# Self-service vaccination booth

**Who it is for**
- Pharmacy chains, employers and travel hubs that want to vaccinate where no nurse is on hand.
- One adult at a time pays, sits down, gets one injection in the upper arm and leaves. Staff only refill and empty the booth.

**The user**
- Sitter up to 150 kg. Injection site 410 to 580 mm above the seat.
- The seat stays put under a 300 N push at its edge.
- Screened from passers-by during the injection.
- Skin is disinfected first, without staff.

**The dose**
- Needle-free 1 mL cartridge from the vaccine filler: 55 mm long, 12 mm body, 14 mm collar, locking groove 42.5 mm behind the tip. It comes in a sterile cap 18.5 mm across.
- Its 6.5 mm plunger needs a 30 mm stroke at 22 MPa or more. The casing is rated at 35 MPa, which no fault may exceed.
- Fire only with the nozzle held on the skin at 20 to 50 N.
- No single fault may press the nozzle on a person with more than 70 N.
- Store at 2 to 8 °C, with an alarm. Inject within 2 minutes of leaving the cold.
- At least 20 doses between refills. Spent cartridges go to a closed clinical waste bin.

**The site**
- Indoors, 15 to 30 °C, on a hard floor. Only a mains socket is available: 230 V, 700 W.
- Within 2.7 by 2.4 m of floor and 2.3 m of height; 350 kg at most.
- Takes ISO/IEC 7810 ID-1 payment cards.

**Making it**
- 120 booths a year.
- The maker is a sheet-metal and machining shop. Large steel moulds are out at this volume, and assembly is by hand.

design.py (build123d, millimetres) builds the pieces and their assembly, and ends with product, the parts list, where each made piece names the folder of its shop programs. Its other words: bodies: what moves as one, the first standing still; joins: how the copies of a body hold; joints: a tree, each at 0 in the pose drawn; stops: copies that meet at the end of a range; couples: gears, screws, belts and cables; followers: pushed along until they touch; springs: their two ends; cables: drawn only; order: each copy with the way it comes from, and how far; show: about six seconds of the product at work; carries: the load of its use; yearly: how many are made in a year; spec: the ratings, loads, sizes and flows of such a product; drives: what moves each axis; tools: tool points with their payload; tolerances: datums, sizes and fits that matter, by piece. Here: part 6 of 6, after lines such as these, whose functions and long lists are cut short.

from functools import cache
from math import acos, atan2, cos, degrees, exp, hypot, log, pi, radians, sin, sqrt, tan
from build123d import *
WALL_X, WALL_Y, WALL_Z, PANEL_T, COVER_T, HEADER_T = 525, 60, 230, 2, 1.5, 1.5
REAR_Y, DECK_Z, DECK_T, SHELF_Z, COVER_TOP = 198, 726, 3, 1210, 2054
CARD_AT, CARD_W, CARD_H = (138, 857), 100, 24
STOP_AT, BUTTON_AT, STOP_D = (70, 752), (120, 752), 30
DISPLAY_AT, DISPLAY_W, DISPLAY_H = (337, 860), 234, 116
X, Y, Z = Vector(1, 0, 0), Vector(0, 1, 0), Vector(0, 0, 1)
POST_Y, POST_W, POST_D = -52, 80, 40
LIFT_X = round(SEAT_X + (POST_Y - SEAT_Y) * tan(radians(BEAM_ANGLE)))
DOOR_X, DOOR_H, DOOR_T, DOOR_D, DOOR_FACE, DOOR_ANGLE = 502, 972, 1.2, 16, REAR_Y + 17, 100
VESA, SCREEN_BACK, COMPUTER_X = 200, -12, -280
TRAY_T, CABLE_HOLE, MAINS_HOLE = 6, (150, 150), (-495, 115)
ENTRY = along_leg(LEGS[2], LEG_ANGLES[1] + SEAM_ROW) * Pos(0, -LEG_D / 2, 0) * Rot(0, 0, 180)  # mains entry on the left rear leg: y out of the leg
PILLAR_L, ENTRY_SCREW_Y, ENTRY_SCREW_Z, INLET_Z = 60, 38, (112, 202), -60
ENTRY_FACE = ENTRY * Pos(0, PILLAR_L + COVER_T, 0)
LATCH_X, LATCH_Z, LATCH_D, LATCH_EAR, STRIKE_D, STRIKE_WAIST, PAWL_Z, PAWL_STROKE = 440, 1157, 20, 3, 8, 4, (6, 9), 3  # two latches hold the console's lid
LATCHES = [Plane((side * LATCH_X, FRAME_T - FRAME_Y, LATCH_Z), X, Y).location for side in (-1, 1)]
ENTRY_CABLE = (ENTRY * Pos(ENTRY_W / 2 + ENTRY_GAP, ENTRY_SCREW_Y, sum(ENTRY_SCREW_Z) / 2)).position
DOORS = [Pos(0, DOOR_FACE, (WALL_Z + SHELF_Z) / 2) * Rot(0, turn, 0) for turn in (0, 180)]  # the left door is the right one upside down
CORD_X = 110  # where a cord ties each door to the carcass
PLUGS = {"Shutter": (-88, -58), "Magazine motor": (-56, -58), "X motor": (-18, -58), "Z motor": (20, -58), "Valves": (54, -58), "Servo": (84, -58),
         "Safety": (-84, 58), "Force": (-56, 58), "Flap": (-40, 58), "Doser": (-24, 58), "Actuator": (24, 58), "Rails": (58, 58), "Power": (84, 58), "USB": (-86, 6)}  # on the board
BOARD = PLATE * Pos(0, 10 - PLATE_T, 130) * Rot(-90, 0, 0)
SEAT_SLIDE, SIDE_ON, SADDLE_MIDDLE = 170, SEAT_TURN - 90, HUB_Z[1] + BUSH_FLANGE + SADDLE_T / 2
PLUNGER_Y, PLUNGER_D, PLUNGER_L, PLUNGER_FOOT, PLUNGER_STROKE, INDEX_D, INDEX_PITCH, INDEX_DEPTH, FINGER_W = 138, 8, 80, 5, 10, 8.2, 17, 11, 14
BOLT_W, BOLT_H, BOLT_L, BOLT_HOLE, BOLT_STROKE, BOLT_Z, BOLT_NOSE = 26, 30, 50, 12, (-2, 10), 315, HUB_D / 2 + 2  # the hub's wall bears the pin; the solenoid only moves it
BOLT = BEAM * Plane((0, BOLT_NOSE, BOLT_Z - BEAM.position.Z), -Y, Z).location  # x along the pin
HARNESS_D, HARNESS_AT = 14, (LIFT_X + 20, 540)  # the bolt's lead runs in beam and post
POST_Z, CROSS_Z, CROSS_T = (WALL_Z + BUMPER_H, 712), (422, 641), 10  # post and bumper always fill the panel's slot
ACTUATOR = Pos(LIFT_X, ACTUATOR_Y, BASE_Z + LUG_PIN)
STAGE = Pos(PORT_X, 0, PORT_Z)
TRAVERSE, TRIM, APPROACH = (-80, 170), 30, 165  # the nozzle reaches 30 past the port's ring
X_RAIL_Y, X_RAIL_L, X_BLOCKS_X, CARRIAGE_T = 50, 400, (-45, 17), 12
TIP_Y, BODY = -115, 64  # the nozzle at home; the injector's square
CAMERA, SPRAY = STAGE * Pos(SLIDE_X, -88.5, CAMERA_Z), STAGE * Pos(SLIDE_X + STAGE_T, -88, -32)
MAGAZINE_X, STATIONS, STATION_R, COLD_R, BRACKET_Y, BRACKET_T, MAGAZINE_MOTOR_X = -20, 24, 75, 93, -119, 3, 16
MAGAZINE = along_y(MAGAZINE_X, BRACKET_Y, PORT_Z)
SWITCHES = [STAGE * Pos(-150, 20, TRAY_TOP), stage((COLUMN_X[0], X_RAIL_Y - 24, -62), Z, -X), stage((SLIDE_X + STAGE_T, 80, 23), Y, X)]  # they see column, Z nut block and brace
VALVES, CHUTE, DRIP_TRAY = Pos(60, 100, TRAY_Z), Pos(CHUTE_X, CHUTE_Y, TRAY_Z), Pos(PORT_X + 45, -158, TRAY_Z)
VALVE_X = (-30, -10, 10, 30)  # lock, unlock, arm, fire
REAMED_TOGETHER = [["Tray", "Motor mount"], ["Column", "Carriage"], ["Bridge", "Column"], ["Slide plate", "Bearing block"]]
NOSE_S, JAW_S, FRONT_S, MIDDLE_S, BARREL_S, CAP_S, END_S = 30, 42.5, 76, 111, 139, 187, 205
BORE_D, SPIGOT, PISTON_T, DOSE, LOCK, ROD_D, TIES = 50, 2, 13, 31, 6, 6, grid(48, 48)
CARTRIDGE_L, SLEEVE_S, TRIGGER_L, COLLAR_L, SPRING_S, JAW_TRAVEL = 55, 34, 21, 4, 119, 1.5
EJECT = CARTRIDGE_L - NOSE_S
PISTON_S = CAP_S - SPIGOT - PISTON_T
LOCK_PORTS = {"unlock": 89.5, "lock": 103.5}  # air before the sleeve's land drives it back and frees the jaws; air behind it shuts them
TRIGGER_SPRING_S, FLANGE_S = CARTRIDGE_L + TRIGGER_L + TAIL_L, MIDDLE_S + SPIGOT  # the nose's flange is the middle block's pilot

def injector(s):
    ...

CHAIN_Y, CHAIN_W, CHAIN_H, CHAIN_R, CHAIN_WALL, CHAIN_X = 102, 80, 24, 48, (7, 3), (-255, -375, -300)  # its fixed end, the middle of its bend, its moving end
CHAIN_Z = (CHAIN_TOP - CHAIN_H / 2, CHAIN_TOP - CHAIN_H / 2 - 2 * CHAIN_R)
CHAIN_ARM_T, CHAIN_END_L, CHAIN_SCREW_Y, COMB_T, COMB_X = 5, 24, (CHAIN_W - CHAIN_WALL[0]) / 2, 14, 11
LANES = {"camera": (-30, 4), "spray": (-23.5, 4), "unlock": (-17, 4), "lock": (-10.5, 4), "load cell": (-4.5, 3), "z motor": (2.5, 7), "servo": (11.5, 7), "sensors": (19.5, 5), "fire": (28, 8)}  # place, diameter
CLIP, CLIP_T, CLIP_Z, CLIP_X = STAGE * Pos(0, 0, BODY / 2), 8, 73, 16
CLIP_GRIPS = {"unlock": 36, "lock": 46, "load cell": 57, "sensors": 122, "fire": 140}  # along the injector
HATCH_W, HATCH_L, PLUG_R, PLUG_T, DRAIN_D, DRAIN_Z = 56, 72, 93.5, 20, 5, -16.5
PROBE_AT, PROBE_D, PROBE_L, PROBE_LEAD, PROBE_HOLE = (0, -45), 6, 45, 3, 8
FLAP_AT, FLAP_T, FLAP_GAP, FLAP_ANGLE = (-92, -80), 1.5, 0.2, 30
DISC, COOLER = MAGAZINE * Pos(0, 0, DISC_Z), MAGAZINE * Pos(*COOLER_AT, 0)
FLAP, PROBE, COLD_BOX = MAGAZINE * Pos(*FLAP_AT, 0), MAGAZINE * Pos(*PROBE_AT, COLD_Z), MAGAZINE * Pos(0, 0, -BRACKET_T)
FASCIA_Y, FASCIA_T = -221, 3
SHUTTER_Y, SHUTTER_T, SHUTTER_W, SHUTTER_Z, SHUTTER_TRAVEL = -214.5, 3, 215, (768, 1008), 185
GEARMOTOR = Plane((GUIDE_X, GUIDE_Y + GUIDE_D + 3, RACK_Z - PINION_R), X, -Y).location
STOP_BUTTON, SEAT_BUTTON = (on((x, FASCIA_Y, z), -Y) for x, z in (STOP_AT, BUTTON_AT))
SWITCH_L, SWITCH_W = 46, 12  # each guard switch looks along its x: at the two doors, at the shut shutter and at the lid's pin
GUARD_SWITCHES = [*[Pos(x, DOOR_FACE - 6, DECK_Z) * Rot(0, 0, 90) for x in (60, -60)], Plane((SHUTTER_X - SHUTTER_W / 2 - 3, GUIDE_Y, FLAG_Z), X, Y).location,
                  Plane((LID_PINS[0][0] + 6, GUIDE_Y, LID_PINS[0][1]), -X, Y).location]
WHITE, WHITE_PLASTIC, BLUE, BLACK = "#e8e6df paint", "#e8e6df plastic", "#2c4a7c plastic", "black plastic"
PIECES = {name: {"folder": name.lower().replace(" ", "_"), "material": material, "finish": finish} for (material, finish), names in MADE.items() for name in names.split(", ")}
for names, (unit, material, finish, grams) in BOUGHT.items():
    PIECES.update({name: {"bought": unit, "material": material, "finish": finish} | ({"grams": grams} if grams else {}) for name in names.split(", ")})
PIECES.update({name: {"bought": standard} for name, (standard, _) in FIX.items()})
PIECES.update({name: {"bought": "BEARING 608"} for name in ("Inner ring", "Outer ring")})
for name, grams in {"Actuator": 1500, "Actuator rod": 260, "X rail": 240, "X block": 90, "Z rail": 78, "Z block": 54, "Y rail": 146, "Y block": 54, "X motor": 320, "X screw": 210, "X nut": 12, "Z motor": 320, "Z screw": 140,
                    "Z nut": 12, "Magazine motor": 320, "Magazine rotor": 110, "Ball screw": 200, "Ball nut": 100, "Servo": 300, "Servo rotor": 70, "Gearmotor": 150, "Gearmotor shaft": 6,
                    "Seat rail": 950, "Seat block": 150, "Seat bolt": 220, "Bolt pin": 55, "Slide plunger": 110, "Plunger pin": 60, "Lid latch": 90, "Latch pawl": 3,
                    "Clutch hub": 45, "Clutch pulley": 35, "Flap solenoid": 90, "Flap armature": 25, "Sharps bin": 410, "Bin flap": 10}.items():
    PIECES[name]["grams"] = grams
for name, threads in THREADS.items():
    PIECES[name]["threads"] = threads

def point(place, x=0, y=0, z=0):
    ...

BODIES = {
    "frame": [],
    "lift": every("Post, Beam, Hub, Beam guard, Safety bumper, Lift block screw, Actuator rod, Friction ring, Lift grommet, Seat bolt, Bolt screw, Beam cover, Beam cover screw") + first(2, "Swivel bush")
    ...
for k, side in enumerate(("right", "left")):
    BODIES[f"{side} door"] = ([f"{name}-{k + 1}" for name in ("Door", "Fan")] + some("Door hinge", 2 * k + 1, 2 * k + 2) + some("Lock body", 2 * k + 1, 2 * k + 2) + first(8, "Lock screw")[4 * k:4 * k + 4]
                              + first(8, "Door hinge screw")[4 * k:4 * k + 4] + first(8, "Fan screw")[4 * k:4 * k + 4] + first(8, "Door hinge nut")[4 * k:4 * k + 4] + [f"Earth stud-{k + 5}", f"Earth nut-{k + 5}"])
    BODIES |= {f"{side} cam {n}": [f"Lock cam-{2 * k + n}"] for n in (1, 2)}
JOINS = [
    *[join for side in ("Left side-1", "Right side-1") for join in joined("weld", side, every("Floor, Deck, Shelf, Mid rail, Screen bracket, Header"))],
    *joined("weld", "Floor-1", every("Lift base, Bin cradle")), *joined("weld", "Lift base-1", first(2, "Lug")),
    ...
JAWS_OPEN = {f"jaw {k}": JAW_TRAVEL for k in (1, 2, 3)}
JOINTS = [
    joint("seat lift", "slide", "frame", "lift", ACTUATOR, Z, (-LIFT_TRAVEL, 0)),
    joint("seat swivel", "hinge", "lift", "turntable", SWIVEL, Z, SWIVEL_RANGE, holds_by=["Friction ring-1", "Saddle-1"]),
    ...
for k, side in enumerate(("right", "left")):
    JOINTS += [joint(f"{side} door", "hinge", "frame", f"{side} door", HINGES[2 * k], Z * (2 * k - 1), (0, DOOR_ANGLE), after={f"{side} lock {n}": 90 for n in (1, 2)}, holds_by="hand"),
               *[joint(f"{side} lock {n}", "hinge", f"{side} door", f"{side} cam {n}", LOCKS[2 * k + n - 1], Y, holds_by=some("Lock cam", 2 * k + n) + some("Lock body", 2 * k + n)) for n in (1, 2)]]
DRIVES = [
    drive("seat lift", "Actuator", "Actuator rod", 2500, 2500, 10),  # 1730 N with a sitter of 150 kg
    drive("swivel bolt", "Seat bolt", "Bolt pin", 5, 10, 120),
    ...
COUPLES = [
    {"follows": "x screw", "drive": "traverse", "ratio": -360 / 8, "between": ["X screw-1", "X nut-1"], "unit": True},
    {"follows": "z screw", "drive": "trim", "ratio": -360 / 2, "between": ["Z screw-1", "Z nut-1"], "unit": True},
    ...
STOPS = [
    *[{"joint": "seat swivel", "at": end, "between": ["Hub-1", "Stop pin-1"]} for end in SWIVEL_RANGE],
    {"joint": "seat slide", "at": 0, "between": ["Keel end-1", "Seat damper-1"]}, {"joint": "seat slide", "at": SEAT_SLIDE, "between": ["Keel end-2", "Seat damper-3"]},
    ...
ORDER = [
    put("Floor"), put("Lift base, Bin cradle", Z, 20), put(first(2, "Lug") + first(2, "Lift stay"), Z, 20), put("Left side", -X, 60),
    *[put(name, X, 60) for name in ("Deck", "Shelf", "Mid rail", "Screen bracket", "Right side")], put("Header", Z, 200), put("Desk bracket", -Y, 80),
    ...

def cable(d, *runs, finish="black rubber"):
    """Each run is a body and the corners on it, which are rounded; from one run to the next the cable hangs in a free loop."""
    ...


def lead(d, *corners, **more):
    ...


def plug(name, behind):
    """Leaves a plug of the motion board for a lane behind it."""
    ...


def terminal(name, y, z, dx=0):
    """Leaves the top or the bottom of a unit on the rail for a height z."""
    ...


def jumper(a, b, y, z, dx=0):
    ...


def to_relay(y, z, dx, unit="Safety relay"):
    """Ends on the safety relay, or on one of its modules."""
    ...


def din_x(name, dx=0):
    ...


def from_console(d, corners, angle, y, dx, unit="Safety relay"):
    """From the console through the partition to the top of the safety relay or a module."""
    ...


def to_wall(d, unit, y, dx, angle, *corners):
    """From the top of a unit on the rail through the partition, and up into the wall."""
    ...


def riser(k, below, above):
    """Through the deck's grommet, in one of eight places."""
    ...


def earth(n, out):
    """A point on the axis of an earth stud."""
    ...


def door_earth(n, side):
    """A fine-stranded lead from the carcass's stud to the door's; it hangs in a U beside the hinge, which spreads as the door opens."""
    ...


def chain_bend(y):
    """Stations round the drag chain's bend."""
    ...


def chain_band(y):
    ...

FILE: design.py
def carried(name, source, turn, *runs, finish="black rubber"):
    """From its source up to the shelf, through the drag chain in its lane, and round the corners of turn on the carriage."""
    (fixed, _, moving), (top, low), y, d = CHAIN_X, CHAIN_Z, lane(name), LANES[name][1]
    line = cable(d, ("frame", *source, (source[-1][0], y, top), (fixed, y, top)), finish=finish)
    line["through"] += chain_bend(y) + cable(d, ("carriage", (moving, y, low), (turn[0], y, low), *turn[1:]), *runs)["through"]
    return line

def to_injector(name, source, *corners, **more):
    """A short loop leads from the chain to the injector's clip."""
    x, y, z = point(CLIP, CLIP_X, CLIP_GRIPS[name], CLIP_Z + CLIP_T)
    return carried(name, source, (x, (x, lane(name), CHAIN_Z[1] - 30)), ("injector", (x, y, z + 2), *[point(STAGE, *corner) for corner in corners]), **more)


def lane(name):
    return CHAIN_Y + LANES[name][0]


def from_post(k, rising, unit):
    """Up inside the post, out of its back, and in a loop to the deck's grommet and the safety relay or a module."""
    x, y, z, dx = HARNESS_AT[0] + 2 * (k - 1), POST_Y + POST_D / 2, HARNESS_AT[1], -2 * k
    return cable(3, ("lift", *rising, (x, y, z - 30), (x, y, z), (x, y + 45, z)),
                 ("frame", (x + 25, 100, z + 10), (x + 25, 160, z + 10), *riser(k, 620, 750 + 8 * k), (din_x(unit, dx), 150, 750 + 8 * k), *to_relay(150, 900, dx, unit)))


# 230 V 3.5 A: inlet with switch and fuse, terminals, breaker, both supplies, all finger-safe and behind plate and partition; the earth goes to studs of its own in the entry box,
#   on the plate, on the carcass and on each door.
# 24 V 20 A, motion supply: on a T2A fuse, always on (1.6 A at most), the safety relay with its two modules, the force transmitter, the sensors, the seat's bolt and the lid's latches.
#   Behind the contactor, each on its fuse: compressor (5 A); servo drive (10 A peak) with servo, its encoder and Y home sensor; motion board (T10A, which its own five fuses add up to).
# The safety relay works on two channels; with its modules it has 34 inputs (29 used), eight 6 A outputs and eight signal contacts. Its own four outputs:
#   1 contactor: drops at the stop button or an open door;
#   2 rail of the X and Z steppers: only while shutter and lid are shut, so that only the force-limited approach moves at an open port;
#   3 rail of the seat's relays: only while the seat is bolted side-on, the seat's button is held, the bumper is free and shutter and lid are shut;
#   4 arming valve, in series with the firing valve: only while the skin presses with 25 to 45 N, a cartridge is in and was picked less than 60 s ago, the jaws are locked,
#     the air is at 4.7 to 5.3 bar, the seat is bolted side-on, the lid is shut and the logger has no alarm. A shot ends the 60 s.
# Output module:
#   5 the servo's safe torque off: drops over 50 N, at a broken lead of the load cell, if its two bridges differ, or with the lid off;
#   6 rail of the magazine's stepper: with shutter and lid shut, or, with the lid off, while the seat's button is held;
#   7 the seat's bolt (0.5 A) and 8 the lid's latches (0.5 A): drawn for 5 s at the board's call, which takes the staff's code.
# Signal module: cartridge, jaws, piston, air, armed, button, side-on and cold, to the board's Safety plug.
# Motion board: T4A fuses for the seat's rail and for the steppers' rails lie ahead of those 6 A contacts; the seat's current runs in tracks 3 wide.
#   Three DRV8825 for the X, Z and magazine steppers (1.7 A; each cable also carries the encoder, the magazine's by SSI, with a TVS array on each pair at its plug, and those of X and Z the home sensor),
#   two 8 A relays that reverse the seat's actuator (3.1 A, Hall sensor), a DRV8871 for the shutter's gear motor (limited to 0.16 A, encoder), 60 V MOSFETs on a 1 A fuse for three valves, pump and flap,
#   a converter that reads the skin force and the seat's current (the rising seat backs off if it meets 150 N), step and direction for the servo drive. Encoders and home sensors have a 0.5 A fuse.
#   No axis has a brake: both worms and the Z screw lock themselves. Without power the valves vent the dose cylinder, the flap shuts, and seat and lid stay locked.
# 12 V 16 A, logic supply, always on: computer, screen, cooler, two fans, logger. The computer feeds display, card reader and camera, and the board's controller by USB.
#   The logger runs on by its battery; outside 2 to 8 C its alarm stays on until the magazine is refilled.
# Air, 5 bar: compressor, receiver, regulator, valves; two tubes work the lock sleeve and one the piston. The relief valve holds it under 6 bar, which is 33.5 MPa in the cartridge.
# The doser's tube feeds the spray nozzle.
PLUG_Z, AIR, EARTH = point(BOARD, *PLUGS["X motor"])[2], "blue plastic", "green plastic"
VALVE_TOPS = {name: point(VALVES, VALVE_X[k], lane(name) - VALVES.position.Y, 55) for k, name in ((0, "lock"), (1, "unlock"), (3, "fire"))}
RISING_X = 42  # where the stage's lines rise beside the motion supply
CABLES = [
    # The mains lead runs up the left side and along the roof, clear of the bin's way out.
    lead(6, point(ENTRY_FACE, 0, -22, INLET_Z + 24), point(ENTRY, 0, ENTRY_SCREW_Y, sum(ENTRY_SCREW_Z) / 2), ENTRY_CABLE + X * 30, (MAINS_HOLE[0], MAINS_HOLE[1] - 3, 695),
         (MAINS_HOLE[0], MAINS_HOLE[1] - 3, 1180), (MAINS_HOLE[0], 165, 1180), (din_x("Terminal block"), 165, 1180), *terminal("Terminal block", 60, 1180)[::-1]),
    lead(3, *terminal("Terminal block", 62, 985, 12), (470, 80, 975), earth(1, 36), earth(1, 10), finish=EARTH),
    lead(3, *terminal("Terminal block", 55, 1000, 14), (500, 70, 995), (500, 150, 920), earth(3, 10), finish=EARTH),
    door_earth(3, "right"), door_earth(4, "left"),
    lead(3, point(ENTRY_FACE, 8, -22, INLET_Z + 24), point(ENTRY_FACE, 8, -22, INLET_Z + 50), point(ENTRY_FACE, 45, -28, INLET_Z + 30), earth(2, 10), finish=EARTH),
    jumper("Terminal block", "Breaker", 70, 1115, 6), jumper("Breaker", "Motion supply", 85, 1135), jumper("Breaker", "Logic supply", 95, 1125),
    jumper("Motion supply", "Contactor", 70, 1145), jumper("Motion supply", "Fuse block", 58, 1140), jumper("Fuse block", "Safety relay", 68, 975), jumper("Safety relay", "Contactor", 60, 1118),
    jumper("Contactor", "Fuse block", 80, 1108), jumper("Fuse block", "Servo drive", 56, 965), jumper("Force transmitter", "Safety relay", 140, 1115), jumper("Force transmitter", "Servo drive", 75, 1122),
    jumper("Logic supply", "Logger", 60, 1125), jumper("Logger", "Safety relay", 78, 1152),
    jumper("Safety relay", "Output module", 132, 1116), jumper("Safety relay", "Signal module", 148, 1122), jumper("Fuse block", "Output module", 82, 980), jumper("Output module", "Servo drive", 90, 972),
    lead(6, *terminal("Fuse block", 75, 960, 6), (445, 125, 960), (445, 125, 798), *plug("Power", 125)[::-1]),
    lead(6, *terminal("Fuse block", 88, 950, -6), *[(din_x("Fuse block", -6), 178, z) for z in (950, 775)], *riser(3, 660, 775)[::-1], (-170, 178, 660), (-170, 178, 285), (-170, 128, 285)),
    lead(6, *plug("Rails", 118), *to_relay(118, 930, 18)), lead(4, *plug("Rails", 100), *to_relay(100, 880, 4, "Output module")),
    lead(6, *plug("Safety", 108), (226, 108, 850), (din_x("Signal module"), 140, 880), *to_relay(140, 945, 0, "Signal module")),
    lead(3, *plug("Force", 98), (254, 98, 880), *terminal("Force transmitter", 98, 950)[::-1]),
    from_console(5, [point(STOP_BUTTON, z=-45), point(STOP_BUTTON, z=-85), (190, -136, STOP_AT[1]), (190, -14, STOP_AT[1]), (190, -14, 1163)], 240, 100, -4),
    from_console(4, [point(SEAT_BUTTON, z=-45), point(SEAT_BUTTON, z=-65), (200, -156, BUTTON_AT[1]), (200, -7, BUTTON_AT[1]), (200, -7, 1170)], 180, 110, -12),
    *[lead(3, point(at, -40, 0, SWITCH_W), point(at, -40, 0, z), (din_x("Safety relay", 12), 160, DECK_Z + z + 10), *to_relay(y, 900, 12)) for at, y, z in zip(GUARD_SWITCHES, (136, 144), (100, 110))],
    *[from_console(3, [point(at, -34, 0, SWITCH_W), point(at, -34, 0, 30), (x, -170, at.position.Z), (x, front, at.position.Z), (x, front, 1180)], angle, y, dx)
      for at, x, front, angle, y, dx in zip(GUARD_SWITCHES[2:], (-468, -462), (-28, -23), (60, 120), (90, 105), (16, 8))],
    *[from_console(3, [point(at, z=LATCH_D), point(at, z=reach)], angle, y, 0, "Output module") for at, reach, angle, y in zip(LATCHES, (37, 66), (300, 0), (115, 105))],
    from_post(0, [point(BOLT, -BOLT_L), (LIFT_X, POST_Y, BOLT_Z), (LIFT_X + 10, POST_Y + 20, BOLT_Z)], "Output module"),
    from_post(2, [(HARNESS_AT[0] + 8, POST_Y + POST_D / 2, POST_Z[0] + 15)], "Safety relay"),
    lead(6, *plug("Actuator", 128), *riser(7, 640, 798)[::-1], point(ACTUATOR, 0, 45, 280), point(ACTUATOR, 0, 45, 185)),
    lead(4, *plug("Doser", 112), *riser(6, 600, 785)[::-1], (360, 120, 600), (360, 120, 260), (382, 120, 260)),
    lead(5, *plug("Shutter", 78), (100, 78, PLUG_Z), (100, -40, 1005), (-104, -112, 1025), (-104, -179, 1025), point(GEARMOTOR, 61, 12, -12)),
    lead(3, *plug("Flap", 72), (108, 72, 815), (108, -40, 995), (-112, -106, 1012), (-112, -133, 1012), point(FLAP, 0, -16, -14)),
    lead(PROBE_LEAD, point(PROBE), point(PROBE, z=76), (100, 66, 945), *terminal("Logger", 66, 945)[::-1]),
    lead(7, *plug("Magazine motor", 90), (16, 90, PLUG_Z), (16, -6, 870), (16, -6, 794)),
    lead(7, *plug("X motor", 125), (-13, 125, PLUG_Z), (-13, 125, 794)),
    lead(3, (-35, 146, 776), (-35, 170, 776), (-444, 170, 737), (-444, 20, 737), (-427, 20, 737)),
    cable(3, ("carriage", (-370, X_RAIL_Y, 980), (-390, X_RAIL_Y, 980), (-390, X_RAIL_Y - 24, 818), point(SWITCHES[1], z=10))),
    lead(5, *plug("Valves", 162), (50, 162, PLUG_Z), (50, 162, 770), (50, 135, 770)),
    lead(4, (70, 135, 770), (70, 156, 770), (70, 156, 890), (din_x("Safety relay", -12), 156, 890), *to_relay(128, 940, -12)),
    lead(4, *plug("Servo", 105), *terminal("Servo drive", 105, 945, 14)[::-1]),
    cable(3, ("slide", (-315, 92, 903), (-315, 145, 903), (-342, 145, 940), (-342, 115, 995), (-318, 115, 995))),
    chain_band(-CHAIN_SCREW_Y), chain_band(CHAIN_SCREW_Y),
    carried("z motor", [*plug("Z motor", 137), (112, 137, PLUG_Z), (RISING_X, lane("z motor"), 950)], (-222, (-222, 42, CHAIN_Z[1]), (-352, 42, 1070), (-352, 42, 989))),
    carried("servo", terminal("Servo drive", lane("servo"), 1150, -12)[:1], (-210, (-210, 20, CHAIN_Z[1]), (-260, 20, CHAIN_Z[1])), ("slide", (-305, 10, 1025), (-305, 10, 995), (-305, 54, 995))),
    carried("camera", [(-205, 24, 1430), (-205, 24, CHAIN_Z[0])], (-266, (-266, 0, CHAIN_Z[1])), ("slide", (-350, -88, 1010), point(CAMERA, -22, 0, 21))),
    carried("spray", [(430, 90, 473), (430, 90, 620), *riser(5, 620, 870), (RISING_X, lane("spray"), 900)], (-259, (-259, -5, CHAIN_Z[1])),
            ("slide", (-345, -55, 1000), (-345, -55, 848), (-315.5, -55, 848), point(SPRAY, 4.5, 10)), finish="clear"),
    to_injector("load cell", terminal("Force transmitter", lane("load cell"), 1150)[:1], (CLIP_X, 57, 65), (-13.5, 57, 65)),
    to_injector("sensors", terminal("Safety relay", lane("sensors"), 1150)[:1], (CLIP_X, 122, 70), (37, 122, 35), (37, 122, 0), (37, 99, 0)),
    *[to_injector(name, [VALVE_TOPS[name]], (CLIP_X, CLIP_GRIPS[name], z), (0, TIP_Y + s, z), (0, TIP_Y + s, BODY / 2 + 15), finish=AIR) for (name, s), z in zip(LOCK_PORTS.items(), (86, 76))],
    to_injector("fire", [VALVE_TOPS["fire"], (90, lane("fire"), 880), (RISING_X, lane("fire"), 940)], (CLIP_X, 140, 75), (0, 140, 45), (0, 140, 0), (0, TIP_Y + END_S + 18, 0), finish=AIR),
    lead(6, (-190, 22, 1450), (0, 22, 1450), (0, SCREEN_BACK, 1450)),
    lead(6, (-330, 24, 1430), (-330, 24, 1270), (DISPLAY_AT[0], -8, 1270), (DISPLAY_AT[0], -8, DISPLAY_AT[1]), (DISPLAY_AT[0], FASCIA_Y, DISPLAY_AT[1])),
    lead(4, (-310, 24, 1430), (-310, 24, 1285), (CARD_AT[0], 0, 1285), (CARD_AT[0], 0, CARD_AT[1]), (CARD_AT[0], FASCIA_Y + 80, CARD_AT[1])),
    lead(4, (-290, 25, 1430), (-290, 25, 1300), (118, 38, 1300), (118, 38, 850), (118, 85, 850), *plug("USB", 85)[::-1]),
    to_wall(4, "Logger", 100, 0, 0, (-270, 29, 1310), (-270, 23, 1430)),
    to_wall(5, "Logic supply", 110, -12, 180, (-250, 22, 1320), (-250, 22, 1430)),
    to_wall(5, "Logic supply", 120, 0, 90, (40, 24, 1420), (40, SCREEN_BACK, 1420)),
    lead(5, *terminal("Logic supply", 100, 960, -10), (70, 50, 960), (70, -30, 936), (70, -74, 936)),
    cable(3, ("frame", *terminal("Logic supply", 140, 1160, 10), (485, 175, 1160), (485, 175, 800), (465, 175, 800)), ("right door", (450, 204, 1040), (360, 204, 1040))),
    cable(3, ("frame", *terminal("Logic supply", 140, 1168, -10), (120, 155, 1168), (MAINS_HOLE[0], 155, 1168), (MAINS_HOLE[0], MAINS_HOLE[1] + 4, 1120), (MAINS_HOLE[0], MAINS_HOLE[1] + 4, 705),
              (-490, 170, 690), (-465, 170, 660)), ("left door", (-450, 204, 400), (-360, 204, 400))),
    lead(8, (-100, 108, 363), (-100, 108, 480), (-49.5, 108, 480), finish=AIR),
    lead(8, (22, 115, 560), *riser(4, 560, 840), (70, 100, 840), (70, 100, 787), finish=AIR),
    lead(DRAIN_D, point(MAGAZINE, 0, COLD_R, DRAIN_Z), point(MAGAZINE, 0, 122, DRAIN_Z), point(DRIP_TRAY, 45, 8, 26), point(DRIP_TRAY, 45, 8, 2), finish="clear"),
    # Polyester cords take a push on an open door just before the hinges' stops do.
    *[cable(3, ("frame", (side * CORD_X, REAR_Y - 2, z), (side * CORD_X, 175, z), (side * CORD_X, 175, z - side * 40)),
            (f"{name} door", point(door, CORD_X, -9, DOOR_H / 2 - 50), point(door, CORD_X, -9, DOOR_H / 2 - DOOR_T)), finish=WHITE_PLASTIC)
      for name, door, side, z in (("right", DOORS[0], 1, SHELF_Z - 12), ("left", DOORS[1], -1, WALL_Z + 13))],
]

# The user pays standing, turns the empty seat side-on, where it stays bolted, sits down, slides back and holds the seat's button: the camera sees the arm through the shut shutter,
# and the lift brings it to the port. Only now does the stage drop the last user's spent cartridge, which has kept dust out of the nose, and draw a cold one out of its cap.
# It aims at the arm that it sees, with the nozzle close behind the shutter, opens the port and fires, about 12 s after the pick. If the arm moves, it shuts the port and aims again;
# a dose that isn't given within 60 s goes down the chute.
# To fill the magazine, staff unlatch the console's lid by a code and pull it off, pull the cold box's plug and, stepping the disc on with the seat's button,
# take each empty cap from its rim and snap a capped cartridge in.
PICK, AIM = TIP_Y - point(DISC)[1], 90
SHOW = [
    {"move": {"seat swivel": SIDE_ON}, "seconds": 0.6},
    {"move": {"swivel bolt": BOLT_STROKE[1], "plunger": PLUNGER_STROKE}, "seconds": 0.1},
    {"move": {"seat slide": SEAT_SLIDE}, "seconds": 0.4},
    {"move": {"plunger": 0}, "seconds": 0.1},
    {"move": {"seat lift": -80}, "seconds": 0.5},
    {"move": {"traverse": TRAVERSE[0], "trim": -TRIM, "jaw lock": LOCK}, "seconds": 0.3},
    {"move": JAWS_OPEN, "seconds": 0.1},
    {"move": {"eject": EJECT}, "seconds": 0.1},
    {"move": {"eject": 0}, "seconds": 0.1},
    {"move": {"traverse": TRAVERSE[1], "trim": 0, "flap": FLAP_ANGLE}, "seconds": 0.5},
    {"move": {"approach": PICK}, "seconds": 0.3},
    {"move": dict.fromkeys(JAWS_OPEN, 0), "seconds": 0.1},
    {"move": {"jaw lock": 0}, "seconds": 0.1},
    {"move": {"approach": 0}, "seconds": 0.2},
    {"move": {"traverse": 0, "flap": 0, "magazine": 360 / STATIONS}, "seconds": 0.4},
    {"move": {"trim": 15, "approach": AIM}, "seconds": 0.3},
    {"move": {"shutter": SHUTTER_TRAVEL}, "seconds": 0.4},
    {"move": {"approach": APPROACH - 5}, "seconds": 0.4},
    {"move": {"dose": DOSE}, "seconds": 0.2},
    {"move": {"approach": 0, "dose": 0}, "seconds": 0.4},
    {"move": {"shutter": 0}, "seconds": 0.3},
    {"move": {"seat lift": 0, "trim": 0, "plunger": PLUNGER_STROKE}, "seconds": 0.4},
    {"move": {"seat slide": 0}, "seconds": 0.3},
    {"move": {"plunger": 0, "swivel bolt": 0}, "seconds": 0.1},
    {"move": {"seat swivel": 0}, "seconds": 0.4},
]

product = {
    "name": "Automated vaccination booth",
    "yearly": 120,
    "pieces": PIECES,
    "bodies": BODIES,
    "joins": JOINS,
    "joints": JOINTS,
    "drives": DRIVES,
    "couples": COUPLES,
    "stops": STOPS,
    "tools": [{"on": "Nose-1", "at": point(injector(0)), "payload_kg": 2}],
    "springs": [{"copy": "Return spring-1", "from": ["injector", point(injector(SPRING_S))], "to": ["piston", point(injector(PISTON_S))]},
                {"copy": "Trigger spring-1", "from": ["injector", point(injector(FLANGE_S))], "to": ["trigger", point(injector(TRIGGER_SPRING_S))]}],
    "followers": [{"joint": "trigger", "between": ["Trigger sleeve-1", "Cartridge-1"], "toward": 1}],
    "tolerances": {"together": REAMED_TOGETHER},
    "cables": CABLES,
    "order": ORDER,
    "show": SHOW,
    "carries": [{"on": ["Seat pan-1"], "newtons": 1500}],
    "spec": {"grams": 290000, "volts": 230, "watts": 700,
             "flows": [{"of": "air", "bar": 5, "in": point(injector(END_S + 16)), "out": point(injector(CAP_S - SPIGOT + 0.5)), "bore": 6}]},
}
